We mould building-brick elements and supply a large toy brand, which reopens our prices every year. It wants a small two-legged walking robot with big round eyes, built in the LEGO System and run by cable from a hand-held battery box.

1. It walks forwards and backwards on a smooth table as the box's switch is reversed, covers at least 300 mm a minute and doesn't fall over.
2. Without its lead it stands within 120 mm wide, 100 mm high and 95 mm deep, and weighs at most 70 g.
3. Its eyes are at least 28 mm across, with dark pupils.
4. It fits the system's elements: 8 mm stud pitch, 4.88 mm studs, 3.2 mm plates, 9.6 mm bricks, 4.8 mm cross axles and 4.9 mm pin holes.
5. The box gives 9 V on a 2 x 2 stud face with live quarter rings in the studs' sides. The lead must connect in any of the four ways that a child can press it on. It is our stock flat two-core, 3.2 x 1.6 mm, cut to the customer's length.
6. The drive will also be sold alone for other models. It gives 0.06 N m at peak, turns at about 75 rpm while the robot walks, and takes at most 0.4 W at its working load.
7. Legs held fast by a child, for as long as the child likes, must do no harm.
8. An eight-year-old rebuilds face and feet by hand. Each element presses on with about 10 N, and a whole foot pulls off with at most 25 N.
9. It meets EN 71-1 and EN IEC 62115.
10. We need 50,000 a year at 9 euros ex works, with the lead and without the box. The price has to be able to fall each year, so tools should serve more than one place.
11. We are injection moulders. We cut no metal; metal parts are bought or stamped outside. Our bench pushes parts together by hand, and nobody sets anything by eye.

## Design

**What the brief comes down to**

At 60 g the walker weighs 0.59 N, so walking is light work. The heavy case is a child holding the legs: the drive's full 0.06 N m then goes into gears and linkage. On a gear of 4 mm pitch radius that is 0.06 / 0.004 = 15 N at the teeth, and a crank of 4 mm throw pushes its link with the same 15 N at mid-stroke. I size the moving pieces for that.

**How it walks**

| Gait | Result |
|---|---|
| Lift one foot clear | The ankles stand 24 mm from the middle and the soles are 15.8 wide. The weight must shift 24 - 7.9 = 16 mm sideways at every step. Too much for a body this small. |
| Slide the feet level, in turn | Both soles carry the same weight, so their pushes cancel. |
| Slide and swivel, with a climb | The foot that goes forward rises against the body, so the other one carries the weight and grips. Chosen. |

Each leg slides about 8 mm level on a track that climbs 20° against the floor: 8 x tan 20° = 2.9 mm of rise. No foot leaves the floor wholly.

**One drive, stood on end**

A motor for each leg would add a second core of 12.6 g. That makes about 73 g before its case, over the 70 g limit, and it costs a second motor. So one motor drives both legs.

Lying down, its shaft would need a right-angle gear pair to reach the upright side shafts. Upright, the shaft is parallel to the hips. Its 8-tooth pinion drives a 24-tooth wheel 16 mm behind it, and the wheel drives an 8-tooth pinion on each side. Both side shafts turn at motor speed, and the hips swivel about them.

**Gearing for 0.06 N m**

The bought core is 21 mm across, with 90 ohm and 12.5 mN m/A. Stalled at 9 V it takes 0.1 A and gives 1.25 mN m; running free it turns at 6500 rpm. Each fine stage is 12 to 36 teeth, at an assumed 90 %.

| Stages | Free speed | Stall torque |
|---|---|---|
| 3 (27:1) | 240 rpm | 0.025 N m: too weak |
| 4 (81:1) | 80 rpm | 0.066 N m: chosen |
| 5 (243:1) | 27 rpm | too slow |

To walk, a leg pushes 0.59 x (0.3 + tan 20°) = 0.39 N, at a sole friction of 0.3. Through the linkage, before friction in the joints, this takes 0.39 x 17.5/12 x 4 = 2.3 mN m for the swing and 0.39 x 11/13 x 4 = 1.3 mN m for the stride. The 3.6 mN m together compare with a rated 22.5.

The fine teeth are the tight spot. At peak the last wheel carries 0.06 / 0.0054 = 11 N on 3 mm of module 0.3: 11 / (3 x 0.3 x 0.3) = 41 MPa. The module 1 teeth outside see at most 15 / (3.8 x 1 x 0.25) = 16 MPa.

**From two cranks to two feet**

Each side shaft carries a cam with its crank pin moulded on, half a turn apart. The right crank rocks a swing arm on a 12 mm lever, about 40° in all. The arm carries an upright tube behind the wheel, 17.5 mm from the middle axle. In this tube turns the shaft of a tie bar, which the left crank yaws through a 13 mm lever. Two posts on the bar, 22 mm apart, push the legs' tails. Sideways motion swivels both feet; yaw slides one forward and the other back.

A timing hole in each cam meets one in the stay below it. Two loose pins set the half turn, so nobody sets it by eye.

The stay gives all three pinions a second bearing, and its sleeve carries the swing arm. All bearings are plain holes, which the price calls for and the speeds allow.

**Face, feet and plug**

The motor is 31.8 mm wide, so two 32 mm dishes don't fit on its front. A 2 x 10 plate carries them on its end studs, 72 mm apart.

Each foot is a stack of system elements: two bricks, a plate, a holed heel brick and a toe bracket. Left and right share their moulds and differ only in colour. The leg ends in a slit pin that snaps into the heel and clicks when the foot is square.

The lead's plug forms the nose. Each of its contacts has a spring shoe centred on a stud, and the walker's own rings run 0.6 mm past their quarter. On these the shoe therefore finds metal at every quarter turn.

**Materials and processes**

| Pieces | Material | Process, and what it asks |
|---|---|---|
| Bricks, plates, toe brackets, dishes, pupils, motor case and lid, plug, carrier, half bush | ABS | Injection moulding; walls of 1.1 to 1.5 mm and 0.6° draft on most |
| Pinions, cluster and output gears, axles, cams, swing arm, stride lever, legs | Acetal | Injection moulding; cross holes with flared mouths, a side core for each leg |
| Wheel, middle gears, rotor pinion, stay, links, tie bar, hips, bulkhead | PA6 | Injection moulding; side cores for the hips |
| Plug contacts | Phosphor bronze, nickel plated | Stamped outside; 0.3 mm strip |
| Motor contacts | Brass C260, nickel plated | Stamped outside |
| Board | FR4 | Circuit board |
| Core motor; pins ISO 2338, 1.5 x 18 and 1.5 x 12 | Steel and others | Bought |

Most sliding pairs are acetal on nylon. The main exceptions are the fine gears on their steel pins, the shafts in the ABS carrier and case, and the two middle gears, which are one part used twice and so run nylon on nylon. One mould fewer is worth that, with grease.

**Wiring**

The lead leaves the plug at its top edge and runs in a 3.6 mm groove behind the eye plate. Inside, the contacts are soldered to a small board with a resettable thermistor and a suppression capacitor. Two 0.8 mm wires go to the brushes on the left, where there are no gears. Their slack lets the lid stand off while they are soldered.

**Assembly and service**

1. Fit pinion and bulkhead to the core; fit contacts and board to the lid.
2. Load the case from its open back: pin, output gear, middle gears, cluster, core. Solder the wires and snap the lid on.
3. Build the undercarriage on the carrier: middle axle, hips, side shafts, pinions, legs, tie bar, wheel, stay, cams, links, levers.
4. Push it into the mounting brick behind the motor, then add the front pinion, feet, plug and face, whose eyes and pupils are already on its plate.

Face, feet and undercarriage pull off by hand. The lid's hooks aren't meant for a child to open.

**Check against the brief**

1. Walking: to be tested. I expect 6 to 10 mm a turn, or 450 to 750 mm a minute. Sole friction and joint play decide it. Going backwards isn't shown: a foot's height follows its slide whichever way the motor turns, so the load on each sole has to be worked out over a whole turn, both ways. For staying upright, the mass centre must be worked out against the soles.
2. Size: met as drawn. 104 wide, about 85 high and never over 90, under 82 deep at any crank angle. The cover of item 9 must fit in the 95 - 82 = 13 mm of depth left. Mass: to be weighed. The estimated 60 g is without the clutch of item 7 and the cover of item 9.
3. Eyes: met, 32 mm with black pupils.
4. System fit: met, with 8 mm pitch, 4.88 studs, 3.2 plates, 9.6 bricks, 4.8 axles and 4.9 holes.
5. Plug in four ways: met by its layout on the walker's rings; contact resistance to be tested. The box's rings may end just where a turned shoe touches: the customer must give their length, and if the rings do end there, the shoe must be reshaped. The lead is drawn as the stock pair, 2 x 1.6 = 3.2 mm wide.
6. Drive: 9 x 0.04 = 0.36 W at rated load, against 0.4, but on the assumed 90 % a stage. This, the 0.06 N m and 75 rpm are to be tested; the torque needs at least 88 % from each stage.
7. Held legs: missed, with the heat still to be tested. A stall takes 0.9 W cold, and I expect the can to reach about 75 °C. The thermistor guards against a short circuit, not a stall. Near a crank's dead centre the link force exceeds 15 N, and the 41 MPa in the fine teeth leaves nylon little margin. The front pinion must be driven through a clutch that slips at the rated 22.5 mN m: the fine teeth then see 41 x 22.5 / 60 = 15 MPa, and the motor keeps turning. Between the pinion's roots and its axle only (6.1 - 4.8) / 2 = 0.65 mm is left, so the clutch must sit below the pinion; its room between the feet and its wear have to be worked out. The drive sold alone has no such clutch, so its fine teeth stay at 41 MPa, close to the yield of damp nylon: the last wheel and its pinion need wider teeth, or the middle gears a stronger material, and then a test in a long stall.
8. Hand forces: to be tested. I expect about 20 N for a foot. Pressing an eye on with 10 N while its plate sits on the motor puts 28 MPa in the plate and pries at its studs with 10 x 20 / 16 = 12.5 N, so the plate may lift. Eyes and pupils therefore go on the plate first, at the bench and in the building instructions. A child who presses one on later may still lift the plate. Its hold on the motor's eight studs must be measured; under 12.5 N, it needs a prop behind each eye.
9. Standards: missed, and the rest to be tested. The outer gears are open and can catch hair or a fingertip. A moulded cover must close off the gears, and the linkage as far as the swivelling legs allow; the gaps around the legs must be tested for pinching. Its shape, and its mass within the 10 g that it shares with the clutch, have to be worked out.
10. Price: not costed. One motor, plain bearings, shared moulds and the repeated middle gear serve it; the clutch and the cover add to it.
11. Bench: missed in part. No metal is cut and pins set the cams. One arm of the tie bar's cross is 3 mm wide against 1.85 for the others, and only one slot in the stride lever takes it; with equal arms the lever would fit at four quarter turns, of which the assembler would have to pick one. But the board is staked and soldered, and the plugs are welded. The board must be bought soldered to contacts and core and press onto the lid's pegs, and the plug bases must snap on; the snaps have to be worked out, and the hold of both has to be tested.

**Open gears and held legs**

The model below doesn't have the clutch and the stronger fine teeth of item 7, the cover of item 9, or the pressed-on board and snap-on plug bases of item 11 yet. Items 7 and 9 hold up its release, since a child could be hurt or the drive ruined; item 11 must be settled before moulds are ordered.

design.py (build123d, millimetres) builds the pieces and their assembly, and ends with product, the parts list, where each made piece names the folder of its shop programs. Its other words: bodies: what moves as one, the first standing still; joins: how the copies of a body hold; joints: a tree, each at 0 in the pose drawn; flexible: thin and springy; loops: pins that close a linkage; couples: gears, screws, belts and cables; cables: drawn only; order: each copy with the way it comes from, and how far; show: about six seconds of the product at work; set: formed after fitting; along: threaded on before the wire is fixed; limbs: a latch, tab or flap that bends as part of its piece; yearly: how many are made in a year; spec: the ratings, loads, sizes and flows of such a product; drives: what moves each axis; balances: it walks, flies, swims or balances. Part 1 of 2:

FILE: design.py
"""Tethered brick walker: a 9 V gearmotor with dish eyes that shuffles on two swivelling feet."""

from functools import cache
from math import acos, atan2, cos, degrees, pi, radians, sin, sqrt, tan

from build123d import *


# ---- LEGO System faces: studs, tubes and walls
PITCH = 8
PLATE = 3.2
BRICK = 3 * PLATE
GAP = 0.1  # every outline stands this far inside the grid
STUD_D, STUD_H, STUD_EDGE = 4.88, 1.7, 0.2
SOCKET_D = 4.8  # what grips a stud
TUBE_D = 6.51
BAR_D = 3.2  # pins under one-row pieces
STUD_BORE = 3  # of open studs
DIMPLE_D, DIMPLE_END_D = 2.6, 2.4  # cores out a closed stud from below
WALL = PITCH / 2 - GAP - SOCKET_D / 2
ROOF = 1.1
DRAFT = 0.6
SLOPE = tan(radians(DRAFT))
SHUT_OFF = 4  # draft where the halves of a mould pass each other
HALF_2, HALF_4 = PITCH - GAP, 2 * PITCH - GAP  # half the width of two and of four studs

# ---- LEGO Technic faces: pin holes, cross axles and module 1 gears
HOLE_D, HOLE_Z, BARREL_D = 4.9, 5.8, 6.8
RECESS_D, RECESS_H = 6.2, 0.8
AXLE_D, AXLE_ARM, AXLE_LEAD = 4.8, 1.85, 0.3
AXLE_LAND = 1.8  # length of a round collar on an axle
CROSS_LEAD = 0.3  # across: an axle's end narrows by twice this, and the mouth of its hole widens by this
GRIP = 0.04  # of a push fit: twice the sum of the 0.01 to which a brick maker holds each face
BEARING_D = 5.0
BEAM_W, THIN = 7.4, 3.9
LAYER = PITCH / 2  # thin pieces stack at this pitch
PLAY = LAYER - THIN
PRESSURE_ANGLE, BACKLASH = 20, 0.1  # backlash: modules off each tooth
PINION = dict(module=1, count=8, shift=0.3, tip_d=10)
WHEEL = dict(module=1, count=24, shift=-0.3, tip_d=25.2)
GEAR_FACE, GEAR_LENGTH = 3.8, PITCH - 2 * PLAY
PINION_HUB_D, WHEEL_HUB_D = 6.1, 7
WHEEL_WEB, WHEEL_RIM_D, WHEEL_HOLES_R = 1.4, 18.6, 6.2
WHEEL_GATE_D, WHEEL_GATE_X = 1.6, 4.1  # a pad beside the hub for the gate
GATE_WELL_D, GATE_WELL_H, GATE_WELL_X = 1, 0.2, 1.6  # sinks the gate's pip under the end of a pinion's hub
CENTRES = (PINION["count"] + WHEEL["count"]) / 2
BUSH_WAIST_D, BUSH_LIP = 6.4, 1

# ---- Face
EYE_X = 4.5 * PITCH
DISH_D, DISH_H, DISH_RIM_Z, DISH_EDGE, DISH_SKIN, DISH_CROWN = 32, 2 * PLATE, 2.1, 0.9, 1.2, 0.9
ROUND_D, ROUND_TUBE_D = PITCH - 2 * GAP, 6.8
SOCKET_FLAT = 0.8  # a round piece grips its stud only on four flats this wide

# ---- Toe bracket
TOE_RECESS_W, TOE_RECESS_D = 4.8, 1.4
SHELF_CHANNEL_W, SHELF_CHANNEL_X = 3, 4.9

# ---- Gearmotor: X across, Y along the shaft, Z along its studs from the underside
SHAFT_Z = HOLE_Z + PLATE
LEDGE_Z, TOP_Z, HUMP_Z = 5 * PLATE, 7 * PLATE, -PLATE
HUMP_BULGE = 0.6
SHELL, LEDGE = 1.2, 1.1
CASE_IN = HALF_4 - SHELL
POCKET = 2.0  # depth of the stud pockets underneath
FLOOR_Z, SIDE_FLOOR_Z, WELL_Z, WELL_X = 3.1, -0.2, -1.6, 6.8
BOSS_H = THIN
RAIL_Z, RAIL_W, RAIL_DEPTH = (1.5 * PLATE, 3.5 * PLATE), 1.2, 1.5  # slots for LEGO rail plates, two studs long and open at the front
SHOULDER_X, GEAR_WALL_X, GEAR_WALL_Y = 13.3, 9.5, -13.9  # the thick walls of the gear bay, on which the ledge lies
GROOVE_W, GROOVE_DEPTH = 3.6, 1.85  # for the lead, under the eye bar
SEAM = 0.1
HOOK_W, HOOK_T, BARB, BARB_H, BARB_LAND = 2.6, 1, 0.5, 0.9, 0.3
FRONT_HOOK_X, FRONT_HOOK_Z, REAR_HOOK_X, REAR_HOOK_Z, REAR_HOOK_T = 11.5, 8.2, 5, -2.6, 0.9
CORE_RIB, RIB_KNEE_Z = 1.25, 2  # the lid's ribs behind the core motor; they fall away under the knee, where the back wall springs in

# ---- Its gears: four greased stages of 12 to 36 teeth, 81 to 1, on two steel pins
FINE_PINION = dict(module=0.3, count=12, shift=0.3, tip_d=4.4)
FINE_WHEEL = dict(module=0.3, count=36, shift=-0.3, tip_d=11.2)
CLUSTER_X = FINE_PINION["module"] * (FINE_PINION["count"] + FINE_WHEEL["count"]) / 2
SPINDLE_D, SPINDLE_SEAT, SPINDLE_BORE, FUNNEL = 1.5, 1.52, 1.56, 0.4
GEAR_PIN_L, GEAR_PIN_SUNK, PIN_BOSS_D, PIN_BOSS_H = 18, 2.4, 3.8, 1.3
OUTPUT_PIN_L, OUTPUT_PIN_SUNK = 12, 4.2
THRUST_D, THRUST_H, OUTPUT_FACE, OUTPUT_HUB_H = 7, 0.2, 3, 0.3
FINE_HUB_D, FINE_FACE, MIDDLE_PINION_L = 2.9, 1.6, 3.8
CLUSTER_PINION_L, CLUSTER_HUB_L = 4, 2.3
ROTOR_PINION_Y, ROTOR_PINION_L = -2, 3
BULKHEAD_Y, BULKHEAD_X, BULKHEAD_TOP = GAP + SHELL, 14.35, 19.5
CUP_D, CUP_DEPTH, CUP_ROOF, CUP_FLAT = 8, 3.6, 1, 1.4  # bridges the rotor's pinion; its flat lets the cluster's wheel pass
PEG_D, PEG_X, PEG_H = 1.6, 6.5, 0.9
CORE_Y = BULKHEAD_Y + SHELL
OUTPUT_L = THRUST_H + OUTPUT_FACE + OUTPUT_HUB_H
MIDDLE_L = MIDDLE_PINION_L + FINE_FACE + THRUST_H
CLUSTER_L = CLUSTER_PINION_L + CLUSTER_HUB_L + FINE_FACE + THRUST_H
GEARS_Y = GEAR_WALL_Y + PLAY  # where the output gear and the third gear begin
SECOND_Y = GEARS_Y + OUTPUT_L + PLAY
CLUSTER_Y = GEARS_Y + MIDDLE_L + PLAY

# ---- Core motor, bought
CORE_D, CORE_L, CAN_T, CORE_BOSS_D, CORE_BOSS_H = 21, 10.8, 0.6, 6, 1.1
MAGNET_BORE, MAGNET_Z, MAGNET_L = 15.4, 1.6, 5.6
END_CAP_T, CAP_BOSS_D, CAP_BOSS_H = 1.2, 5, 0.8
STACK_D, STACK_Z, STACK_L, STACK_HUB_D, POLE_W, SHOE_T, SHOE_GAP = 14.8, 2.8, 3.2, 4, 2.6, 1, 1.6
COIL_R, COIL_T = (2.2, 5.7), 1.3
COMMUTATOR_D, COMMUTATOR_Z, COMMUTATOR_L = 3, 7.4, 2.1
BRUSH_T, BRUSH_W = 0.2, 1.2
TERMINAL_X, TERMINAL_Y, TERMINAL_W, TERMINAL_GAP = 12.9, 3.7, 1.6, 0.5  # both tags stand on the left
ROTOR_NOSE = CORE_Y - ROTOR_PINION_Y

# ---- Board and wires: they hang under the ledge, on the left, where there are no gears
BOARD_T, BOARD_STANDOFF, BOARD_HOLE_D = 0.8, 0.3, 1.1
BOARD_Z = LEDGE_Z - LEDGE - BOARD_STANDOFF
BOARD_X, BOARD_Y = (-11.2, 13), (-5.3, 5.7)  # from the middle of the plug, seen from its parts' side
BOARD_BAY_X, BOARD_NECK_Y, BOARD_HEAD_Y = 4.3, 3.8, 1.6  # a neck reaches between the wheels to the right contact
BOARD_PEG, BOARD_PEG_D, BOARD_PEG_HOLE, STANDOFF_D = (9.4, -3.4), 1.4, 1.5, 2.6
STAKE_D, STAKE_H = 2.4, 0.6  # the head that each peg is melted down to
WIRE_D, WIRE_X, WIRE_Y, WIRE_SLOT_X, WIRE_SAG = 0.8, (12, 10), 4.1, 11.2, 2.5
WIRE_Z = BOARD_Z - BOARD_T - WIRE_D / 2
WIRE_BEND, WIRE_LOOP_Y, WIRE_LOOP_Z = 3, -9, 7  # radius and middle of the loop that lets the lid stand off for soldering

# ---- LEGO 9 V plug and contacts: Z is 0 on the studded face
PLUG_H = 2 * PLATE
PLUG_Y = -PITCH  # its middle on the motor
STRIP, STRIP_R = 0.3, 0.9
RING_R = STUD_D / 2 - STRIP  # inside of the quarter ring on a stud
RING_Z, RING_TIP = (0.15, 1.5), 0.6  # a plug that is turned a quarter bears on the tip
FINGER_W, FINGER_SET = 0.9, 0.3
WEB_X = PITCH / 2 + RING_R
WEB_Y = PITCH / 2 + FINGER_SET + FINGER_W
WINDOW_W, WINDOW_PLAY, WINDOW_LEAD, WINDOW_LEAD_H = 0.7, 0.03, 0.25, 0.4
MOTOR_WEB_H, SOLDER_LEG_Y, SOLDER_LEG_W, SOLDER_LEG_L = 0.6, -3.9, 0.8, 1.6
NIB_X, NIB_L = WEB_X + STRIP - GRIP / 2, 4  # in each groove of the lid, a nib holds the contact's rings against their studs
PLUG_WEB_Z, LEAF_Z, LEAF_ROOT_Y = (-3.15, -2.35), (-4.65, -3.5), 1.2
SHOE_W, SHOE_Z, FLARE_ANGLE, FLARE_L = 1.6, -5.3, 25, 0.55  # the ring below bends the leaf out by 0.3
SHOE_Y = (-(PITCH + SHOE_W) / 2, -(PITCH - SHOE_W) / 2)  # centred on a stud, so that it finds metal at every quarter turn
LEAF_ROOM_X, SHOE_ROOM_X, BACKING_Z = 6.85, 7.35, -3
ARM_Y, ARM_W, TOOTH_Z, TOOTH_POINT, TOOTH_LAND = 1.5, 1.6, -3.3, 0.9, 0.4
PLUG_BASE_Z, PLUG_POST_D, PLUG_PEG_D, CHANNEL_RIB = -4.5, 2.8, 1.8, 1.2
WELD_SHEAR, WELD_H = 0.04, 0.6  # the tight land in each hole of the base, which the weld melts
RELIEF_Y, RELIEF_W, RELIEF_SQUEEZE = 4.9, 1, 0.3  # the rib that grips the lead
NOTCH_Y, NOTCH_Z = 5.6, -2.5  # where the lead leaves
CORE_WIRE_D = 1.6  # each of the lead's two cores

# ---- Chassis: origin on the middle axle, level with the motor's end face
GEAR_Z, CARRIER_Z, HIP_Z = -2 * LAYER, -3.5 * LAYER, -5 * LAYER  # middle planes
CAM_Z = GEAR_Z + (GEAR_LENGTH + THIN) / 2  # it stops on its pinion's hub
LINK_Z = CAM_Z + LAYER
LEVER_Z = LINK_Z + THIN / 2 + PLAY  # underside
MOUNT_Z = PITCH + GAP  # underside of the mounting brick
MIDDLE_AXLE_L = 5 * PITCH - 2 * GAP
STOP_D, STOP_H = 5.9, 0.8
STAY_GAP, STAY_T, STAY_ARM_W, STAY_EYE_D, STAY_NOSE_D, STAY_NOSE_H = 0.4, 1.2, 4.6, 8.5, 7.6, 1.6
CAM_R, CAM_NOSE_X, CAM_RIM, CAM_SPOKE = 8.3, 8, 1.1, 1.4
CAM_RELIEF = 0.5  # keeps the cam clear of the motor's face and of the link
TIMING_X, TIMING_D, TIMING_EYE_D = 9, 1.5, 3.4  # with both lobes inward, a pin passes through each cam into the stay
HIP_L, HIP_WAIST_D, HIP_FLANGE, HIP_SLIT = PITCH - 2 * PLAY, 6.4, 1.3, 1.1
HIP_OUT = PITCH
LEAN = 10  # the body leans forward against the feet
ANKLE_Z = 2 * BRICK + PLATE + HOLE_Z

# ---- Linkage: the right crank swings the tie bar from side to side, and the left one turns it
THROW, CRANK_CORE_D, CRANK_CORE_L = 4, (2, 1.6), 2.7
JOINT_D, JOINT_BORE = 3.2, 3.3  # the four pins of the links
LINK_L, LONG_LINK_L, LINK_W, LINK_WEB, LINK_RIB = 14.5, 27.5, 5.4, 1.3, 1.4
PIVOT_D, PIVOT_BORE, SWING_HUB_D = 6.45, 6.6, 8.8  # at the foot of the sleeve; both have the same draft
SWING_L, SWING_WEB, SWING_WEB_Y = 17.5, 2.8, 4.1
SWING_LEVER_L, SWING_LEVER_ANGLE = 12, 60
STRIDE_LEVER_L, STRIDE_LEVER_ANGLE, LEVER_T = 13, 136, 2.8
KEY_ARM = 3.0  # width of one arm of the tie bar's cross, so that the stride lever fits only one way
TIE_Z, TIE_T, TIE_HUB_D = -10.6, 2.6, 6.8  # its top passes under the wheel
POST_X, POST_Y, POST_D, POST_L = 11, -4.5, 4, 8.8

# ---- Legs: each climbs as it slides forward, which puts the weight on the other foot
CLIMB = 20  # against the floor
SLIDE_DROP = 3.5  # the ankle's line passes the side shaft this far under the middle of the hip
SHANK_W, SHANK_Z, KEEL_W = 7.6, (0.6, 3), 2.4  # a flat bar above that line
SLEEVE_Y, SLEEVE_WALL, SLEEVE_ROOF, HIP_WEB = (-3.4, 4.6), 1.3, 1.6, 3.6
SLEEVE_LIP_T, SLEEVE_LIP_L = 1.2, 1.7
EYE_IN, EYE_Y, EYE_Z, EYE_D, EYE_OUTER_D = 11, 22.8, 4, 4.2, 7
TAIL_W, TAIL_T, RISER_T, RISER_LEAN, KNEE = 5, 2.4, 3, 0.4, 3.2
PIN_SLIT, PIN_BORE, PIN_BORE_Y = 1.2, 3, -2.7
COLLAR_D, SLIT_ROOT, ROOT_L = 5.6, 2.4, 4  # at and behind the shoulder
LIP, LIP_BACK, LIP_LEAD = 0.35, 0.5, 0.35  # how far each lip stands off the pin, and its two ramps: about 20 N on or off
RIDGE_R, RIDGE_H, RIDGE_Y, INDEX_DEPTH = 0.6, 0.22, -4.4, 0.18  # a ridge on each half clicks into a groove of the heel when the foot is square

# ---- Pose
CRANK = 156  # right crank; the left one stands half a turn on
ANKLE_RANGE = {-1: [-75, 161], 1: [-152, 88]}
FAR_PLUG = (-112, -34)

SIDES = (-1, 1)
ON_BASE = (Align.CENTER, Align.CENTER, Align.MIN)
UNDER_TOP = (Align.CENTER, Align.CENTER, Align.MAX)


# ---------------------------------------------------------------- shared features
def block(x0, x1, y0, y1, z0, z1, mode=Mode.ADD):
    """A box between its six faces, in the part that is being built."""
    with Locations(((x0 + x1) / 2, (y0 + y1) / 2, (z0 + z1) / 2)):
        Box(abs(x1 - x0), abs(y1 - y0), abs(z1 - z0), mode=mode)


def polar(radius, angle):
    return Vector(radius * cos(radians(angle)), radius * sin(radians(angle)))


def heading(vector):
    return degrees(atan2(vector.Y, vector.X))


@cache
def stud(hollow=False):
    with BuildPart() as part:
        Cylinder(STUD_D / 2, STUD_H, align=ON_BASE)
        fillet(part.edges().sort_by(Axis.Z)[-1], STUD_EDGE)
        if hollow:
            Cylinder(STUD_BORE / 2, STUD_H, align=ON_BASE, mode=Mode.SUBTRACT)
    return part.part


@cache
def dimple():
    with BuildPart() as part:
        Cone(DIMPLE_D / 2, DIMPLE_END_D / 2, STUD_H, align=ON_BASE)
    return part.part


@cache
def bearing_bore(length, diameter=BEARING_D, lead=AXLE_LEAD):
    """What is cut away for a shaft to turn in, centred on z = 0, with a lead-in at each end."""
    radius, top = diameter / 2, length / 2
    with BuildPart() as part:
        with BuildSketch(Plane.XZ):
            Polygon((0, -top), (radius + lead, -top), (radius, lead - top), (radius, top - lead), (radius + lead, top), (0, top), align=None)
        revolve()
    return part.part


@cache
def funnelled(diameter, length, funnel=FUNNEL):
    """A hole for a steel pin, up from its funnel on z = 0."""
    with BuildPart() as part:
        Cylinder(diameter / 2, length, align=ON_BASE)
        Cone(diameter / 2 + funnel, diameter / 2, funnel, align=ON_BASE)
    return part.part


@cache
def peg(diameter, length, lead=AXLE_LEAD):
    """A round pin up from z = 0, with a lead-in at its tip."""
    with BuildPart() as part:
        Cylinder(diameter / 2, length, align=ON_BASE)
        chamfer(part.edges().sort_by(Axis.Z)[-1], lead)
    return part.part


@cache
def cross(less=0.0, key=0.0):
    """Section of a LEGO Technic axle; less GRIP, the hole that holds it. With a key, the arm on +X is that wide."""
    with BuildSketch() as section:
        Rectangle(2 * AXLE_D, AXLE_ARM - less)
        Rectangle(AXLE_ARM - less, 2 * AXLE_D)
        if key:
            Rectangle(AXLE_D, key - less, align=(Align.MIN, Align.CENTER))
        Circle((AXLE_D - less) / 2, mode=Mode.INTERSECT)
    return section.sketch


@cache
def cross_bar(length, less, lead, key=0.0):
    """A bar of cross section up from z = 0, whose ends are narrower by lead."""
    ends = ((0, lead), (AXLE_LEAD, 0), (length - AXLE_LEAD, 0), (length, lead))
    with BuildPart() as part:
        loft([Pos(0, 0, z) * cross(less + narrower, key) for z, narrower in ends], ruled=True)
    return part.part


def cross_hole(length, key=0.0):
    """What is cut away to grip an axle, centred on z = 0, with a flared mouth at each end."""
    return Pos(0, 0, -length / 2) * cross_bar(length, GRIP, -CROSS_LEAD, key)


def axle(length, journal):
    """A cross axle up from z = 0. A round collar stands inside each of the two heights of journal, and stops what is pressed on."""
    with BuildPart() as part:
        add(cross_bar(length, 0, 2 * CROSS_LEAD))
        with Locations((0, 0, journal[0]), (0, 0, journal[1] - AXLE_LAND)):
            Cylinder(AXLE_D / 2, AXLE_LAND, align=ON_BASE)
    return part.part


@cache
def round_socket():
    """Section of the socket under a round piece: four flats grip one stud."""
    with BuildSketch() as section:
        RectangleRounded(SOCKET_D, SOCKET_D, (SOCKET_D - SOCKET_FLAT) / 2)
    return section.sketch


@cache
def teeth(module, count, shift, tip_d):
    """Outline of an involute spur gear with a tooth on +X."""
    pressure = radians(PRESSURE_ANGLE)
    pitch_r = module * count / 2
    base_r, root_r = pitch_r * cos(pressure), pitch_r + module * (shift - 1.25)
    thickness = module * (pi / 2 + 2 * shift * tan(pressure) - BACKLASH)

    def flank(radius, middle, side):
        roll = acos(min(1, base_r / radius))
        half = thickness / (2 * pitch_r) + tan(pressure) - pressure - tan(roll) + roll
        return polar(radius, middle + side * degrees(half))

    radii = (base_r, (base_r + tip_d / 2) / 2, tip_d / 2)
    with BuildSketch() as outline:
        Circle(root_r)
        with BuildLine():
            for side in SIDES:
                Line((0, 0), flank(base_r, 0, side))
                ThreePointArc([flank(r, 0, side) for r in radii])
            ThreePointArc(flank(tip_d / 2, 0, -1), (tip_d / 2, 0), flank(tip_d / 2, 0, 1))
        tooth = make_face(mode=Mode.PRIVATE)
        with PolarLocations(0, count):
            add(tooth)
    return outline.sketch


def studded(nx, ny, height, hollow_studs=False):
    """A LEGO System plate or brick of nx by ny studs, standing on z = 0."""
    length, width = nx * PITCH - 2 * GAP, ny * PITCH - 2 * GAP
    depth = height - ROOF
    with BuildPart() as part:
        with BuildSketch():
            Rectangle(length, width)
        extrude(amount=height, taper=DRAFT)
        with BuildSketch():
            Rectangle(length - 2 * WALL, width - 2 * WALL)
        extrude(amount=depth, taper=DRAFT if height > PLATE else 0, mode=Mode.SUBTRACT)
        with GridLocations(PITCH, PITCH, nx - 1, 1):
            if ny == 2:
                Cylinder(TUBE_D / 2, depth, align=ON_BASE)
                Cylinder(SOCKET_D / 2 - GAP, depth, align=ON_BASE, mode=Mode.SUBTRACT)
            else:
                Cone(BAR_D / 2, BAR_D / 2 + depth * SLOPE, depth, align=ON_BASE)
        with Locations((0, 0, height)), GridLocations(PITCH, PITCH, nx, ny):
            add(stud(hollow_studs))
            if not hollow_studs:
                with Locations((0, 0, -ROOF)):
                    add(dimple(), mode=Mode.SUBTRACT)
    return part.part


def holed_brick(nx, round_holes, cross_holes=()):
    """A LEGO Technic brick, one stud wide, with its holes along Y at these x."""
    half = PITCH / 2 - GAP
    with BuildPart() as part:
        add(studded(nx, 1, BRICK, hollow_studs=True))
        with BuildSketch(Plane.XZ):
            with Locations(*[(x, HOLE_Z) for x in (*round_holes, *cross_holes)]):
                Circle(BARREL_D / 2)
                Rectangle(BARREL_D, BRICK - ROOF - HOLE_Z, align=(Align.CENTER, Align.MIN))
        extrude(amount=half - WALL / 2, both=True)
        with BuildSketch(Plane.XZ):
            with Locations(*[(x, HOLE_Z) for x in round_holes]):
                Circle(HOLE_D / 2)
        extrude(amount=half, both=True, mode=Mode.SUBTRACT)
        for x in cross_holes:
            with Locations(Pos(x, 0, HOLE_Z) * Rot(90, 0, 0)):
                add(cross_hole(2 * half), mode=Mode.SUBTRACT)
        with Locations(*[(x, y, HOLE_Z) for x in round_holes for y in (-half, half)]):
            Cylinder(RECESS_D / 2, 2 * RECESS_H, rotation=(90, 0, 0), mode=Mode.SUBTRACT)
    return part.part


def ribbed_link(length):
    """A thin link from the origin along +X: two eyes and a pocketed web."""
    with BuildPart() as part:
        with BuildSketch():
            with Locations((length / 2, 0)):
                SlotCenterToCenter(length, LINK_W)
        extrude(amount=THIN / 2, both=True)
        with BuildSketch(Plane.XY.offset(LINK_WEB / 2), Plane.XY.offset(-LINK_WEB / 2 - THIN)):
            with Locations((length / 2, 0)):
                Rectangle(length, LINK_W - 2 * LINK_RIB)
            with Locations((0, 0), (length, 0)):
                Circle(JOINT_BORE / 2 + LINK_RIB, mode=Mode.SUBTRACT)
        extrude(amount=THIN, mode=Mode.SUBTRACT)
        with Locations((0, 0), (length, 0)):
            add(bearing_bore(THIN, JOINT_BORE, STUD_EDGE), mode=Mode.SUBTRACT)
    return part.part


def lever(length):
    """A flat arm on z = 0 from the origin along +X, with a link's pin under its end."""
    with BuildPart() as part:
        with BuildSketch():
            with Locations((length / 2, 0)):
                SlotCenterToCenter(length, LINK_W)
        extrude(amount=LEVER_T)
        with Locations(Pos(length, 0) * Rot(180, 0, 0)):
            add(peg(JOINT_D, THIN))
    return part.part


@cache
def ring_windows():
    """What is cut away by the four studs of a 9 V face for the contacts to rise through; each slot has a lead-in below."""
    def slot(z, inner):
        outer = RING_R + WINDOW_W
        with BuildSketch(Plane.XY.offset(z), mode=Mode.PRIVATE) as section:
            Circle(outer)
            Circle(inner, mode=Mode.SUBTRACT)
            Rectangle(PITCH, PITCH, align=(Align.MAX, Align.MIN), mode=Mode.INTERSECT)
            with Locations((-inner, 0)):
                Rectangle(outer - inner, FINGER_SET + FINGER_W + WINDOW_PLAY, align=Align.MAX)
            with Locations((0, inner)):
                Rectangle(RING_TIP + WINDOW_PLAY, outer - inner, align=Align.MIN)
        return section.sketch

    with BuildPart(mode=Mode.PRIVATE) as one:
        loft([slot(-LEDGE, RING_R - WINDOW_LEAD), slot(WINDOW_LEAD_H - LEDGE, RING_R), slot(STUD_H, RING_R)], ruled=True)
    with BuildPart() as windows:
        with Locations(*[Rot(0, 0, turn) * Pos(-PITCH / 2, y) for turn in (0, 180) for y in (-PITCH / 2, PITCH / 2)]):
            add(one.part)
    return windows.part


def strip_section(start, heading, moves):
    """Section of bent strip along its middle line: a move is a length, or (inside radius, degrees to the left)."""
    at = Vector(start)
    with BuildSketch() as section:
        with BuildLine():
            for move in moves:
                if isinstance(move, tuple):
                    at = JernArc(at, polar(1, heading), move[0] + STRIP / 2, move[1]) @ 1
                    heading += move[1]
                else:
                    at = Line(at, at + polar(move, heading)) @ 1
        trace(line_width=STRIP)
    return section.sketch


def contact_rings(web_top):
    """The two fingers of a contact, each with a quarter ring that lies in a stud's side."""
    with BuildPart() as part:
        for y in (-PITCH / 2, PITCH / 2):
            block(-WEB_X - STRIP, -WEB_X, y - FINGER_SET - FINGER_W, y - FINGER_SET, web_top, RING_Z[1])
            ring = strip_section((-WEB_X - STRIP / 2, y - FINGER_SET), 90, [FINGER_SET, (RING_R, -90), RING_TIP])
            extrude(Plane.XY.offset(RING_Z[0]) * ring, RING_Z[1] - RING_Z[0], dir=(0, 0, 1))
    return part.part


# ---------------------------------------------------------------- feet and face
def make_brick():
    return studded(2, 1, BRICK)


def make_heel_brick():
    with BuildPart() as part:
        add(holed_brick(2, [0]))
        with Locations(*[(side * (HOLE_D / 2 + INDEX_DEPTH - RIDGE_R), 0, HOLE_Z) for side in SIDES]):
            Cylinder(RIDGE_R, PITCH, rotation=(90, 0, 0), mode=Mode.SUBTRACT)  # index grooves
    return part.part


def make_deck():
    return studded(4, 2, PLATE)


def make_eye_bar():
    return studded(10, 2, PLATE)


def make_toe_bracket():
    """A 2 x 2 shelf with a 2 x 2 plate hanging from its front edge, hollow side forward."""
    front, taper = -HALF_2 - PLATE, 2 * HALF_2 * SLOPE
    toe_face = Plane.XZ.offset(-front)
    with BuildPart() as part:
        for y, less in ((-HALF_2, 0), (HALF_2, taper)):
            with BuildSketch(Plane.XZ.offset(-y)):
                with Locations((0, PLATE)):
                    Rectangle(2 * (HALF_2 - less), PLATE - less, align=(Align.CENTER, Align.MAX))
        loft()
        with BuildSketch(Plane.XZ.offset(-HALF_2)):
            with Locations((-SHELF_CHANNEL_X, 0), (SHELF_CHANNEL_X, 0)):
                Rectangle(SHELF_CHANNEL_W, 2 * (PLATE - ROOF))
        extrude(amount=2 * HALF_2, taper=DRAFT, mode=Mode.SUBTRACT)
        block(-HALF_2, HALF_2, front, -HALF_2, -2 * PITCH, PLATE)
        with BuildSketch(toe_face):
            with Locations((0, -PITCH)):
                Rectangle(2 * (HALF_2 - WALL), 2 * (HALF_2 - WALL))
                Circle(TUBE_D / 2, mode=Mode.SUBTRACT)
        extrude(amount=ROOF - PLATE, mode=Mode.SUBTRACT)
        with BuildSketch(toe_face):
            with Locations((-PITCH / 2, PLATE / 2), (PITCH / 2, PLATE / 2)):
                Rectangle(TOE_RECESS_W, PLATE)
        extrude(amount=-TOE_RECESS_D, mode=Mode.SUBTRACT)
        with Locations((0, 0, PLATE)), GridLocations(PITCH, PITCH, 2, 2):
            add(stud())
        with Locations(Pos(0, -HALF_2, -PITCH) * Rot(-90, 0, 0)):
            with GridLocations(PITCH, PITCH, 2, 2):
                add(stud())
            Cylinder(SOCKET_D / 2 - GAP / 2, 2 * PLATE, mode=Mode.SUBTRACT)
        Cylinder(SOCKET_D / 2 - GAP / 2, 2 * PLATE, mode=Mode.SUBTRACT)
    return part.part


def make_dish():
    """A 4 x 4 dish that stands on one stud."""
    flat, rim = ROUND_D / 2, DISH_D / 2
    edge_z, under_z = DISH_RIM_Z + DISH_EDGE, DISH_H - DISH_SKIN
    slope = under_z * SLOPE
    crown = Vector((flat + rim) / 2, (DISH_H + edge_z + DISH_CROWN) / 2 + DISH_CROWN / 4)
    with BuildPart() as part:
        with BuildSketch(Plane.XZ):
            with BuildLine():
                Polyline((flat, DISH_H), (0, DISH_H), (0, under_z), (SOCKET_D / 2 - slope, under_z), (SOCKET_D / 2, 0),
                         (ROUND_TUBE_D / 2, 0), (ROUND_TUBE_D / 2 + slope, under_z), (flat, under_z))
                ThreePointArc((flat, under_z), crown - Vector(DISH_SKIN / 3, DISH_SKIN), (rim - DISH_SKIN, DISH_RIM_Z))
                Polyline((rim - DISH_SKIN, DISH_RIM_Z), (rim, DISH_RIM_Z), (rim, edge_z))
                ThreePointArc((rim, edge_z), crown, (flat, DISH_H))
            make_face()
        revolve()
        extrude(round_socket(), PLATE - ROOF, mode=Mode.SUBTRACT)
        with Locations((0, 0, DISH_H)):
            add(stud(hollow=True))
    return part.part


def make_pupil():
    """A round 1 x 1 plate."""
    with BuildPart() as part:
        Cylinder(ROUND_TUBE_D / 2, PLATE - ROOF, align=ON_BASE)
        extrude(round_socket(), PLATE - ROOF, mode=Mode.SUBTRACT)
        Cone(SOCKET_D / 2 + STUD_EDGE, SOCKET_D / 2, STUD_EDGE, align=ON_BASE, mode=Mode.SUBTRACT)
        with Locations((0, 0, PLATE)):
            Cylinder(ROUND_D / 2, ROOF, align=UNDER_TOP)
            add(stud())
        with Locations((0, 0, PLATE - ROOF)):
            add(dimple(), mode=Mode.SUBTRACT)
    return part.part


# ---------------------------------------------------------------- gear train
def make_mount_plate():
    return studded(4, 1, PLATE)


def make_mount_brick():
    return holed_brick(4, [-PITCH, PITCH], [0])


STAY_Z = GEAR_Z + GEAR_FACE / 2 + STAY_GAP  # its underside
MIDDLE_AXLE_Z = CARRIER_Z - THIN / 2 - LAYER


def make_middle_axle():
    """Carrier and stay stop on its collars, which give the wheel its end play."""
    return axle(MIDDLE_AXLE_L, (LAYER + THIN, STAY_Z - MIDDLE_AXLE_Z))


def make_half_bush():
    outer, waist, top = BEAM_W / 2, BUSH_WAIST_D / 2, LAYER / 2
    with BuildPart() as part:
        with BuildSketch(Plane.XZ):
            Polygon((0, -top), (outer, -top), (outer, BUSH_LIP - top), (waist, -BUSH_LIP / 3), (waist, BUSH_LIP / 3),
                    (outer, top - BUSH_LIP), (outer, top), (0, top), align=None)
        revolve()
        add(cross_hole(LAYER), mode=Mode.SUBTRACT)
    return part.part


def make_pinion():
    with BuildPart() as part:
        extrude(teeth(**PINION), GEAR_FACE / 2, both=True)
        hub = Cylinder(PINION_HUB_D / 2, GEAR_LENGTH)
        chamfer(hub.edges().filter_by(GeomType.CIRCLE), STUD_EDGE)
        add(cross_hole(GEAR_LENGTH), mode=Mode.SUBTRACT)
        with Locations((GATE_WELL_X, GATE_WELL_X, GEAR_LENGTH / 2)):
            Cylinder(GATE_WELL_D / 2, GATE_WELL_H, align=UNDER_TOP, mode=Mode.SUBTRACT)
    return part.part


WHEEL_HUB_L = STAY_Z - 2 * PLAY - GEAR_Z + GEAR_LENGTH / 2


def make_wheel():
    with BuildPart() as part:
        extrude(teeth(**WHEEL), GEAR_FACE / 2, both=True)
        Cylinder(WHEEL_RIM_D / 2, GEAR_FACE, mode=Mode.SUBTRACT)
        Cylinder(WHEEL_RIM_D / 2, WHEEL_WEB)
        with PolarLocations(WHEEL_HOLES_R, 4, start_angle=45):
            Cylinder(BARREL_D / 2, GEAR_FACE)
            Cylinder(HOLE_D / 2, GEAR_FACE, mode=Mode.SUBTRACT)
        with Locations((WHEEL_GATE_X, 0)):
            Cylinder(WHEEL_GATE_D / 2, GEAR_FACE / 2 - GATE_WELL_H, align=ON_BASE)
        with Locations((0, 0, (WHEEL_HUB_L - GEAR_LENGTH) / 2)):
            Cylinder(WHEEL_HUB_D / 2, WHEEL_HUB_L)
            add(bearing_bore(WHEEL_HUB_L), mode=Mode.SUBTRACT)
    return part.part


def make_carrier():
    """A thin five-hole beam: keyed to the middle axle, with a side shaft's bearing at each end."""
    with BuildPart() as part:
        with BuildSketch():
            SlotCenterToCenter(2 * CENTRES, BEAM_W)
        extrude(amount=THIN / 2, both=True)
        add(cross_hole(THIN), mode=Mode.SUBTRACT)
        with Locations(*[(side * x, 0) for side in SIDES for x in (PITCH, CENTRES)]):
            add(bearing_bore(THIN), mode=Mode.SUBTRACT)
    return part.part


def make_stay():
    """The upper bearing of all three pinions, whose hubs run in its eyes. Its sleeve carries the swing arm and stops under the mounting brick."""
    eyes, shoulder, height = [(side * CENTRES, 0) for side in SIDES], CAM_Z + THIN / 2 - STAY_Z, MOUNT_Z - STAY_Z
    with BuildPart() as part:
        with BuildSketch():
            Rectangle(2 * CENTRES, STAY_ARM_W)
            Rectangle(STAY_ARM_W, CENTRES, align=(Align.CENTER, Align.MAX))
            with Locations(*eyes):
                Circle(STAY_EYE_D / 2)
            with Locations(*[(side * (CENTRES - TIMING_X), 0) for side in SIDES]):
                Circle(TIMING_D / 2, mode=Mode.SUBTRACT)
        extrude(amount=STAY_T)
        Cone(BEAM_W / 2 + shoulder * SLOPE, BEAM_W / 2, shoulder, align=ON_BASE)
        with Locations((0, 0, shoulder)):
            Cone(PIVOT_D / 2, PIVOT_D / 2 - (height - shoulder) * SLOPE, height - shoulder, align=ON_BASE)
        with Locations((0, -CENTRES)):
            Cylinder(STAY_NOSE_D / 2, STAY_NOSE_H, align=ON_BASE)
        with Locations(*eyes, (0, -CENTRES)):
            Cylinder(PINION_HUB_D / 2 + PLAY, STAY_NOSE_H, align=ON_BASE, mode=Mode.SUBTRACT)
        with Locations((0, 0, height / 2)):
            add(cross_hole(height), mode=Mode.SUBTRACT)
    return part.part


SIDE_SHAFT_Z = HIP_Z - HIP_L / 2 - PLAY  # underside of its stop
SIDE_SHAFT_L = CAM_Z + THIN / 2 - CAM_RELIEF - SIDE_SHAFT_Z


def make_side_shaft():
    """Its pinion stops on the upper collar, which gives hip and carrier their end play."""
    with BuildPart() as part:
        add(axle(SIDE_SHAFT_L, (0, GEAR_Z - GEAR_LENGTH / 2 - SIDE_SHAFT_Z)))
        Cylinder(STOP_D / 2, STOP_H, align=ON_BASE)
    return part.part


def make_cam():
    """An open egg-shaped cam, in one with the crank pin on its lobe."""
    def egg(less):
        big, small = CAM_R - less, BEAM_W / 2 - less
        normal = degrees(acos((big - small) / CAM_NOSE_X))
        nose = Vector(CAM_NOSE_X, 0)
        with BuildSketch() as outline:
            with BuildLine():
                ThreePointArc(polar(big, normal), (-big, 0), polar(big, -normal))
                ThreePointArc(nose + polar(small, normal), nose + Vector(small, 0), nose + polar(small, -normal))
                for side in SIDES:
                    Line(polar(big, side * normal), nose + polar(small, side * normal))
            make_face()
        return outline.sketch

    with BuildPart() as part:
        with BuildSketch(Plane.XY.offset(-THIN / 2)):
            add(egg(0))
            add(egg(CAM_RIM), mode=Mode.SUBTRACT)
            Circle(BARREL_D / 2)
            Rectangle(CAM_SPOKE, 2 * CAM_R - CAM_RIM)
            with Locations((CAM_RIM / 2 - CAM_R, 0)):
                Rectangle(CAM_R + CAM_NOSE_X + BEAM_W / 2 - CAM_RIM, CAM_SPOKE, align=(Align.MIN, Align.CENTER))
            with Locations((TIMING_X, 0)):
                Circle(TIMING_EYE_D / 2)
                Circle(TIMING_D / 2, mode=Mode.SUBTRACT)
        extrude(amount=THIN - CAM_RELIEF)
        with Locations((THROW, 0)):
            Cylinder(LINK_W / 2, THIN)
            with Locations((0, 0, THIN / 2)):
                add(peg(JOINT_D, THIN))
            with Locations((0, 0, -THIN / 2)):
                Cone(CRANK_CORE_D[0] / 2, CRANK_CORE_D[1] / 2, CRANK_CORE_L, align=ON_BASE, mode=Mode.SUBTRACT)
        with Locations(Rot(0, 0, 45)):
            add(cross_hole(THIN), mode=Mode.SUBTRACT)
    return part.part


# ---------------------------------------------------------------- leg linkage
def make_link():
    """From the right crank to the swing arm; it is shut in between the cam below and the lever above."""
    return ribbed_link(LINK_L)


def make_long_link():
    """From the left crank to the stride lever, and shut in likewise."""
    return ribbed_link(LONG_LINK_L)


TUBE_L = LEVER_Z - TIE_Z - PLAY


def make_swing_arm():
    """Its hub turns on the stay's sleeve, and the tie bar in its tube behind the wheel. Z is 0 under its lever."""
    above, below = MOUNT_Z - PLAY - LEVER_Z, LAYER
    with BuildPart() as part:
        for amount in (above, -below):
            with BuildSketch():
                Circle(SWING_HUB_D / 2)
            extrude(amount=amount, taper=DRAFT)
        with Locations(Rot(0, 0, SWING_LEVER_ANGLE)):
            add(lever(SWING_LEVER_L))
        with BuildSketch():
            with Locations((0, SWING_WEB_Y)):
                Rectangle(SWING_WEB, SWING_L - SWING_WEB_Y, align=(Align.CENTER, Align.MIN))
        extrude(amount=STAY_Z + 2 * PLAY - LEVER_Z, taper=DRAFT)
        with Locations((0, SWING_L, -TUBE_L / 2)):
            Cone(BEAM_W / 2 - TUBE_L * SLOPE, BEAM_W / 2, TUBE_L)
            add(bearing_bore(TUBE_L, HOLE_D), mode=Mode.SUBTRACT)
        with Locations((0, 0, -below)):
            Cone(PIVOT_BORE / 2, PIVOT_BORE / 2 - (above + below) * SLOPE, above + below, align=ON_BASE, mode=Mode.SUBTRACT)
            Cone(PIVOT_BORE / 2 + FUNNEL, PIVOT_BORE / 2 - PLAY, FUNNEL + PLAY, align=ON_BASE, mode=Mode.SUBTRACT)
    return part.part


def make_stride_lever():
    """Keyed to the top of the tie bar's shaft, whose one wide arm lets it on only one way."""
    with BuildPart() as part:
        with Locations(Rot(0, 0, STRIDE_LEVER_ANGLE)):
            add(lever(STRIDE_LEVER_L))
        with Locations((0, 0, THIN / 2)):
            Cylinder(BEAM_W / 2, THIN)
            add(cross_hole(THIN, KEY_ARM), mode=Mode.SUBTRACT)
    return part.part


def make_tie_bar():
    """A shaft, a bar right above the legs' eyes, and a short post for each. Z is 0 on the bar."""
    journal, posts = TUBE_L + 2 * PLAY, [Vector(side * POST_X, POST_Y) for side in SIDES]
    with BuildPart() as part:
        with BuildSketch():
            Circle(TIE_HUB_D / 2)
            for end in posts:
                with Locations(end / 2):
                    SlotCenterToCenter(end.length, LINK_W, rotation=heading(end))
        extrude(amount=-TIE_T)
        Cylinder(AXLE_D / 2, journal, align=ON_BASE)
        add(cross_bar(journal + THIN, 0, 2 * CROSS_LEAD, KEY_ARM))
        with Locations(*[Pos(end.X, end.Y, -TIE_T) * Rot(180, 0, 0) for end in posts]):
            add(peg(POST_D, POST_L))
    return part.part


SLANT = LEAN + CLIMB
CHANNEL_X, CHANNEL_Z = SHANK_W / 2 + PLAY, (SHANK_Z[0] - PLAY, SHANK_Z[1] + PLAY)
SLOT_X, SLEEVE_Z = COLLAR_D / 2 + PLAY, (CHANNEL_Z[0] - SLEEVE_LIP_T, CHANNEL_Z[1] + SLEEVE_ROOF)


def slide_z(y, over):
    """Height in the hip, at this y, of a plane that lies so far over the ankle's line."""
    return over / cos(radians(SLANT)) - y * tan(radians(SLANT)) - SLIDE_DROP


def slanted(half_width, z0, z1, y0=SLEEVE_Y[0], y1=SLEEVE_Y[1]):
    """A bar along the leg's slide between two such planes, with upright ends."""
    with BuildPart() as part:
        with BuildSketch(Plane.YZ.offset(HIP_OUT)):
            Polygon(*[(y, slide_z(y, over)) for y, over in ((y0, z0), (y1, z0), (y1, z1), (y0, z1))], align=None)
        extrude(amount=half_width, both=True)
    return part.part


def lip_windows(beyond=0):
    """The four openings in the sleeve's roof, one over each lip; they widen upward, and reach so far beyond its ends."""
    widen = (slide_z(0, SLEEVE_Z[1]) - slide_z(0, CHANNEL_Z[0])) * tan(radians(SHUT_OFF))

    def section(side, end, over, more):
        outside = more if beyond else 0
        x0, x1 = (HIP_OUT + side * x for x in (SLOT_X - more, CHANNEL_X + outside))
        y0, y1 = (SLEEVE_Y[end > 0] + end * y for y in (-SLEEVE_LIP_L - more, beyond + outside))
        return Face(Wire.make_polygon([(x, y, slide_z(y, over)) for x, y in ((x0, y0), (x1, y0), (x1, y1), (x0, y1))]))

    with BuildPart() as part:
        for side in SIDES:
            for end in SIDES:
                loft([section(side, end, CHANNEL_Z[0], 0), section(side, end, SLEEVE_Z[1], widen)], ruled=True)
    return part.part


def make_right_hip():
    """A slit spool that swivels on the side shaft. Outboard, the leg slides between a roof and four lips; its ankle pin passes between them on the way in."""
    outer, waist, top = BEAM_W / 2, HIP_WAIST_D / 2, HIP_L / 2
    with BuildPart() as part:
        with BuildSketch(Plane.XZ):
            Polygon((0, -top), (outer, -top), (outer, HIP_FLANGE - top), (waist, HIP_FLANGE - top), (waist, top - HIP_FLANGE),
                    (outer, top - HIP_FLANGE), (outer, top), (0, top), align=None)
        revolve()
        block(0, HIP_OUT - CHANNEL_X, -HIP_WEB / 2, HIP_WEB / 2, -top, top)
        add(slanted(CHANNEL_X + SLEEVE_WALL, *SLEEVE_Z))
        add(slanted(CHANNEL_X, *CHANNEL_Z), mode=Mode.SUBTRACT)
        add(slanted(SLOT_X, SLEEVE_Z[0], CHANNEL_Z[0]), mode=Mode.SUBTRACT)
        add(slanted(CHANNEL_X, SLEEVE_Z[0], CHANNEL_Z[0], SLEEVE_Y[0] + SLEEVE_LIP_L, SLEEVE_Y[1] - SLEEVE_LIP_L), mode=Mode.SUBTRACT)
        add(lip_windows(), mode=Mode.SUBTRACT)
        add(bearing_bore(HIP_L, HOLE_D), mode=Mode.SUBTRACT)
        Box(HIP_SLIT, BEAM_W, HIP_L - 2 * HIP_FLANGE, mode=Mode.SUBTRACT)
        with Locations((0, 0, STOP_H - top)):
            Cylinder(STOP_D / 2 + PLAY, HIP_L, align=UNDER_TOP, mode=Mode.SUBTRACT)
            Cone(HOLE_D / 2 + STUD_EDGE, HOLE_D / 2, STUD_EDGE, align=ON_BASE, mode=Mode.SUBTRACT)
    return part.part


def make_left_hip():
    with BuildPart() as part:
        add(make_right_hip())
        mirror(about=Plane.YZ, mode=Mode.REPLACE)
    return part.part


PIN_L = PITCH - 2 * GAP - 2 * RECESS_H  # between the two recesses of the heel's hole
TAIL_Y = EYE_Y - TAIL_W / 2


def shank_z(y, face):
    """Height of the shank's lower (0) or upper (1) face, this far behind the ankle's shoulder."""
    return SHANK_Z[face] / cos(radians(CLIMB)) - y * tan(radians(CLIMB))


def tail_underside():
    """X and Z of the tail's corners, from the shank's outer edge up to the eye."""
    edge, low, high = SHANK_W / 2, shank_z(TAIL_Y, 0), EYE_Z - TAIL_T / 2
    return [(edge, low), (-edge, low), (-edge - RISER_LEAN, high - KNEE), (-edge - RISER_LEAN - KNEE, high), (-EYE_IN, high)]


def make_right_leg():
    """Along +Y from the heel: a slit LEGO Technic pin, a flat shank that falls away behind it, and a tail that rises to the post."""
    pin, collar, edge = AXLE_D / 2, COLLAR_D / 2, SHANK_W / 2
    crest = -PIN_L - LIP_BACK
    tip = crest - LIP_LEAD
    step, top = shank_z(TAIL_Y, 1), EYE_Z + TAIL_T / 2
    back, knee = RISER_T - edge - RISER_LEAN, KNEE + RISER_T / 2
    keel_end = (shank_z(0, 0) + collar) / tan(radians(CLIMB))
    flare = TAIL_T / 2 * tan(radians(LEAN))
    with BuildPart() as part:
        with BuildSketch():
            Polygon((0, tip), (pin - AXLE_LEAD, tip), (pin, crest), (pin, 0), (collar, 0), (collar, SLIT_ROOT), (0, SLIT_ROOT), align=None)
        revolve(axis=Axis.Y)
        split(bisect_by=Plane(Rot(-CLIMB, 0, 0)).offset(SHANK_Z[1]), keep=Keep.BOTTOM)  # the collar passes under the hip's roof
        for side in SIDES:  # lips and ridges stand out only in the way that the halves bend
            with Locations(Pos(side * LIP, crest) * Rot(90, 0, 90)):
                Cone(pin, pin - LIP_LEAD, LIP_LEAD, align=ON_BASE)
                Cone(pin - LIP - PLAY / 2, pin, LIP_BACK, align=UNDER_TOP)
            with Locations(Pos(side * (HOLE_D / 2 + RIDGE_H - RIDGE_R), RIDGE_Y) * Rot(90, 0, 90)):
                Cylinder(RIDGE_R, RIDGE_Y - crest, align=ON_BASE)
        with BuildSketch(Plane.YZ):
            Polygon(*[(y, shank_z(y, face)) for y, face in ((SLIT_ROOT, 0), (TAIL_Y, 0), (TAIL_Y, 1), (SLIT_ROOT, 1))], align=None)
        extrude(amount=edge, both=True)
        for half, end in ((collar, ROOT_L), (KEEL_W / 2, keel_end)):
            with BuildSketch(Plane.YZ):
                Polygon((SLIT_ROOT, -collar), (end, -collar), (end, shank_z(end, 1)), (SLIT_ROOT, shank_z(SLIT_ROOT, 1)), align=None)
            extrude(amount=half, both=True)
        with BuildSketch(Plane.XZ.offset(-EYE_Y)):
            Polygon(*tail_underside(), (-EYE_IN, top), (back - knee, top), (back, top - knee), (RISER_T - edge, step), (edge, step), align=None)
        extrude(amount=TAIL_W / 2, both=True)
        with Locations((-EYE_IN, EYE_Y, EYE_Z)):  # the eye is waisted for the leaning post
            Cylinder(EYE_OUTER_D / 2, TAIL_T)
            Cone(EYE_D / 2, EYE_D / 2 + flare, TAIL_T / 2, align=ON_BASE, mode=Mode.SUBTRACT)
            Cone(EYE_D / 2 + flare, EYE_D / 2, TAIL_T / 2, align=UNDER_TOP, mode=Mode.SUBTRACT)
        block(-PIN_SLIT / 2, PIN_SLIT / 2, tip, SLIT_ROOT, -PITCH, PITCH, Mode.SUBTRACT)
        with Locations(Pos(0, PIN_BORE_Y) * Rot(90, 0, 90)):
            Cylinder(PIN_BORE / 2, PIN_L, align=ON_BASE, mode=Mode.SUBTRACT)
    return part.part


def make_left_leg():
    with BuildPart() as part:
        add(make_right_leg())
        mirror(about=Plane.YZ, mode=Mode.REPLACE)
    return part.part


# ---------------------------------------------------------------- gearmotor
def inner_x(z):
    """Inside of the case's drafted side wall at this height."""
    return CASE_IN - (TOP_Z - z) * SLOPE


def back_opening(less):
    """Section of the room behind the step, which the lid's back wall fills."""
    half = [(WELL_X - less, WELL_Z + less), (WELL_X - less, SIDE_FLOOR_Z + less),
            (inner_x(SIDE_FLOOR_Z) - less, SIDE_FLOOR_Z + less), (inner_x(TOP_Z + SEAM) - less, TOP_Z + SEAM)]
    with BuildSketch() as section:
        Polygon(*half, *[(-x, z) for x, z in reversed(half)], align=None)
    return section.sketch

def make_motor_case():
    """A tub, open at the top and the back, with the output bearing in its front wall."""
    seat_z = LEDGE_Z - LEDGE
    with BuildPart() as part:
        with BuildSketch(Plane.XZ):
            with BuildLine():
                hump = ThreePointArc((-PITCH, HUMP_Z), (0, HUMP_Z - HUMP_BULGE), (PITCH, HUMP_Z))
                Polyline(hump @ 1, (HALF_4, HUMP_Z), (HALF_4, TOP_Z), (-HALF_4, TOP_Z), (-HALF_4, HUMP_Z), hump @ 0)
            make_face()
        extrude(amount=HALF_4, both=True)
        with BuildSketch(Plane.YZ):
            Polygon((-HALF_4, 0), (-HALF_4, 2 * HUMP_Z), (GAP - 2 * HUMP_Z * SLOPE, 2 * HUMP_Z), (GAP, 0), align=None)
            Polygon((-HALF_4, LEDGE_Z), (GAP, LEDGE_Z), (GAP, TOP_Z), (-HALF_4, TOP_Z), align=None)
        extrude(amount=HALF_4, both=True, mode=Mode.SUBTRACT)
        with Locations((0, -HALF_4, SHAFT_Z)):
            Cylinder(BEAM_W / 2, BOSS_H, rotation=(90, 0, 0), align=ON_BASE)
        # motor bay, gear bay, and the seat on three sides on which the lid's ledge lies
        extrude(Pos(0, BULKHEAD_Y) * Rot(90 + DRAFT, 0, 0) * back_opening(0), HALF_4, dir=(0, 1, 0), mode=Mode.SUBTRACT)
        for x, bottom, top in ((CASE_IN, seat_z, TOP_Z), (SHOULDER_X, FLOOR_Z, seat_z)):
            with BuildSketch(Plane.XY.offset(top)):
                with Locations((0, -CASE_IN - (top - LEDGE_Z) * SLOPE)):
                    Rectangle(2 * x, 2 * CASE_IN, align=(Align.CENTER, Align.MIN))
            extrude(amount=bottom - top, taper=DRAFT, mode=Mode.SUBTRACT)
        with BuildSketch(Plane.XY.offset(FLOOR_Z)):
            with Locations((0, GEAR_WALL_Y + (SHAFT_Z - FLOOR_Z) * SLOPE)):
                Rectangle(2 * GEAR_WALL_X, SHELL, align=(Align.CENTER, Align.MAX))
        extrude(amount=seat_z - FLOOR_Z, taper=DRAFT)
        # stud pockets underneath
        with BuildSketch():
            with Locations((0, -PITCH)):
                Rectangle(2 * (HALF_4 - WALL), 2 * (HALF_2 - WALL))
            with Locations((0, -PITCH)), GridLocations(PITCH, PITCH, 3, 1):
                Circle(TUBE_D / 2, mode=Mode.SUBTRACT)
                Circle(SOCKET_D / 2 - GAP)
        extrude(amount=POCKET, mode=Mode.SUBTRACT)
        with BuildSketch(Plane.XY.offset(HUMP_Z)):
            with Locations((-1.5 * PITCH, PITCH), (1.5 * PITCH, PITCH)):
                Rectangle(SOCKET_D, 2 * (HALF_2 - WALL))
                Circle(BAR_D / 2, mode=Mode.SUBTRACT)
        extrude(amount=POCKET, mode=Mode.SUBTRACT)
        for side in SIDES:
            for z in RAIL_Z:
                block(side * (HALF_4 - RAIL_DEPTH), side * HALF_4, -HALF_4, GAP, z - RAIL_W / 2, z + RAIL_W / 2, Mode.SUBTRACT)
            # windows for the lid's hooks
            left, right = side * FRONT_HOOK_X - HOOK_W / 2 - SEAM, side * FRONT_HOOK_X + HOOK_W / 2 + SEAM
            block(left, right, -HALF_4, -CASE_IN + BARB, FRONT_HOOK_Z - BARB_H - SEAM, FRONT_HOOK_Z, Mode.SUBTRACT)
            left, right = side * REAR_HOOK_X - HOOK_W / 2 - SEAM, side * REAR_HOOK_X + HOOK_W / 2 + SEAM
            block(left, right, CASE_IN - HOOK_T - BARB - SEAM, CASE_IN, 2 * HUMP_Z, 0, Mode.SUBTRACT)
            block(left, right, CASE_IN, CASE_IN + BARB, 2 * HUMP_Z, REAR_HOOK_Z, Mode.SUBTRACT)
        with Locations(Pos(0, GEAR_WALL_Y + SEAM, SHAFT_Z) * Rot(90, 0, 0)):
            add(funnelled(HOLE_D, PITCH), mode=Mode.SUBTRACT)
        with Locations(Pos(CLUSTER_X, -HALF_4, SHAFT_Z) * Rot(90, 0, 0)):  # blind seat of the gear pin
            Cylinder(PIN_BOSS_D / 2, PIN_BOSS_H, align=ON_BASE)
        with Locations(Pos(CLUSTER_X, GEAR_WALL_Y + SEAM, SHAFT_Z) * Rot(90, 0, 0)):
            add(funnelled(SPINDLE_D - GRIP / 2, GEAR_PIN_SUNK + SEAM), mode=Mode.SUBTRACT)
    return part.part


MOTOR_WEB_Z = (-LEDGE, MOTOR_WEB_H - LEDGE)


def make_motor_lid(staked=True):
    """The stepped top and the back wall: 9 V studs on the ledge, two pegs under it that are staked over the board, a groove for the lead, four hooks."""
    front, step = -CASE_IN + SEAM, (TOP_Z - LEDGE_Z) * SLOPE
    hook_face, back = front + SEAM, CASE_IN - SEAM
    catch_front, catch_rear = FRONT_HOOK_Z - SEAM / 2, REAR_HOOK_Z - SEAM / 2
    with BuildPart() as part:
        with BuildSketch(Plane.YZ):
            Polygon((front, LEDGE_Z), (front, LEDGE_Z - LEDGE), (GAP + LEDGE, LEDGE_Z - LEDGE), (GAP + LEDGE + step, TOP_Z - ROOF),
                    (CASE_IN - (TOP_Z - WELL_Z) * SLOPE, TOP_Z - ROOF), (CASE_IN, WELL_Z), (HALF_4, WELL_Z), (HALF_4, TOP_Z),
                    (GAP + step, TOP_Z), (GAP, LEDGE_Z), align=None)
        extrude(amount=CASE_IN, both=True)
        extrude(Plane.XZ * back_opening(SEAM), HALF_4, both=True, mode=Mode.INTERSECT)
        block(-GROOVE_W / 2 - LEDGE, GROOVE_W / 2 + LEDGE, LEDGE, HALF_4, TOP_Z - GROOVE_DEPTH - LEDGE + SEAM, TOP_Z)
        block(-GROOVE_W / 2, GROOVE_W / 2, 0, HALF_4, TOP_Z - GROOVE_DEPTH, TOP_Z, Mode.SUBTRACT)
        with Locations((0, PITCH, TOP_Z)), GridLocations(PITCH, PITCH, 4, 2):
            add(stud())
        with Locations((0, PLUG_Y, LEDGE_Z)):
            with GridLocations(PITCH, PITCH, 2, 2):
                add(stud())
            with GridLocations(3 * PITCH, PITCH, 2, 2):
                add(stud(hollow=True))
            add(ring_windows(), mode=Mode.SUBTRACT)
        for side in SIDES:
            block(side * WEB_X, side * (WEB_X + WINDOW_W), PLUG_Y - WEB_Y - SEAM, PLUG_Y + WEB_Y + SEAM,
                  LEDGE_Z - LEDGE, LEDGE_Z + MOTOR_WEB_Z[1], Mode.SUBTRACT)  # takes a contact's web, clear of the wheels
            with BuildSketch(Plane.XZ.offset(-PLUG_Y)):
                (mouth, end), outer = MOTOR_WEB_Z, WEB_X + WINDOW_W
                corners = ((outer, mouth), (outer, end), (NIB_X, end), (NIB_X, mouth + WINDOW_LEAD), (NIB_X + WINDOW_LEAD, mouth))
                Polygon(*[(side * x, LEDGE_Z + z) for x, z in corners][::side], align=None)
            extrude(amount=NIB_L / 2, both=True)
            with Locations(Pos(-side * BOARD_PEG[0], PLUG_Y + side * BOARD_PEG[1], LEDGE_Z - LEDGE) * Rot(180, 0, 0)):
                Cylinder(STANDOFF_D / 2, BOARD_STANDOFF, align=ON_BASE)
                Cylinder(BOARD_PEG_D / 2, BOARD_STANDOFF + BOARD_T, align=ON_BASE)
                with Locations((0, 0, BOARD_STANDOFF + BOARD_T)):
                    if staked:
                        Cylinder(STAKE_D / 2, STAKE_H, align=ON_BASE)
                    else:
                        add(peg(BOARD_PEG_D, STAKE_H * (STAKE_D / BOARD_PEG_D) ** 2))
            with BuildSketch(Plane.YZ.offset(side * FRONT_HOOK_X)):
                Polygon((hook_face, LEDGE_Z - LEDGE), (hook_face, catch_front), (hook_face - BARB, catch_front),
                        (hook_face - BARB, catch_front - BARB_LAND), (hook_face, catch_front - BARB_H),
                        (hook_face + HOOK_T - SEAM, catch_front - BARB_H), (hook_face + HOOK_T, LEDGE_Z - LEDGE), align=None)
            extrude(amount=HOOK_W / 2, both=True)
            # the rib over each back hook stops the core motor, and ends flush with the hook
            for z, depth in ((WELL_Z + SEAM, REAR_HOOK_T + 2 * SEAM), (RIB_KNEE_Z, CORE_RIB), (TOP_Z - ROOF, CORE_RIB)):
                grow = (z - WELL_Z - SEAM) * SLOPE
                with BuildSketch(Plane.XY.offset(z)):
                    with Locations((side * REAR_HOOK_X, CASE_IN + SEAM)):
                        Rectangle(HOOK_W + 2 * grow, depth + grow, align=(Align.CENTER, Align.MAX))
            loft(ruled=True)
            with BuildSketch(Plane.YZ.offset(side * REAR_HOOK_X)):
                Polygon((back - REAR_HOOK_T, catch_rear - BARB_H), (back, catch_rear - BARB_H), (back + BARB, catch_rear - BARB_LAND),
                        (back + BARB, catch_rear), (back, catch_rear), (back, WELL_Z + SEAM), (back - REAR_HOOK_T, WELL_Z + SEAM), align=None)
            extrude(amount=HOOK_W / 2, both=True)
    return part.part


CUP_L = BULKHEAD_Y - PLAY - SECOND_Y - MIDDLE_L
CUP_BORE = CORE_BOSS_D - GRIP


def cup_opening():
    """What is cut from the cup on the cluster's side."""
    lean = CUP_DEPTH * tan(radians(SHUT_OFF))
    with BuildPart() as part:
        with BuildSketch(Plane.XZ):
            Polygon((CUP_FLAT + lean, 0), (CUP_FLAT, -CUP_DEPTH), (CUP_FLAT, -CUP_L), (CUP_D / 2, -CUP_L), (CUP_D / 2, 0), align=None)
        extrude(amount=CUP_D / 2, both=True)
    return part.part
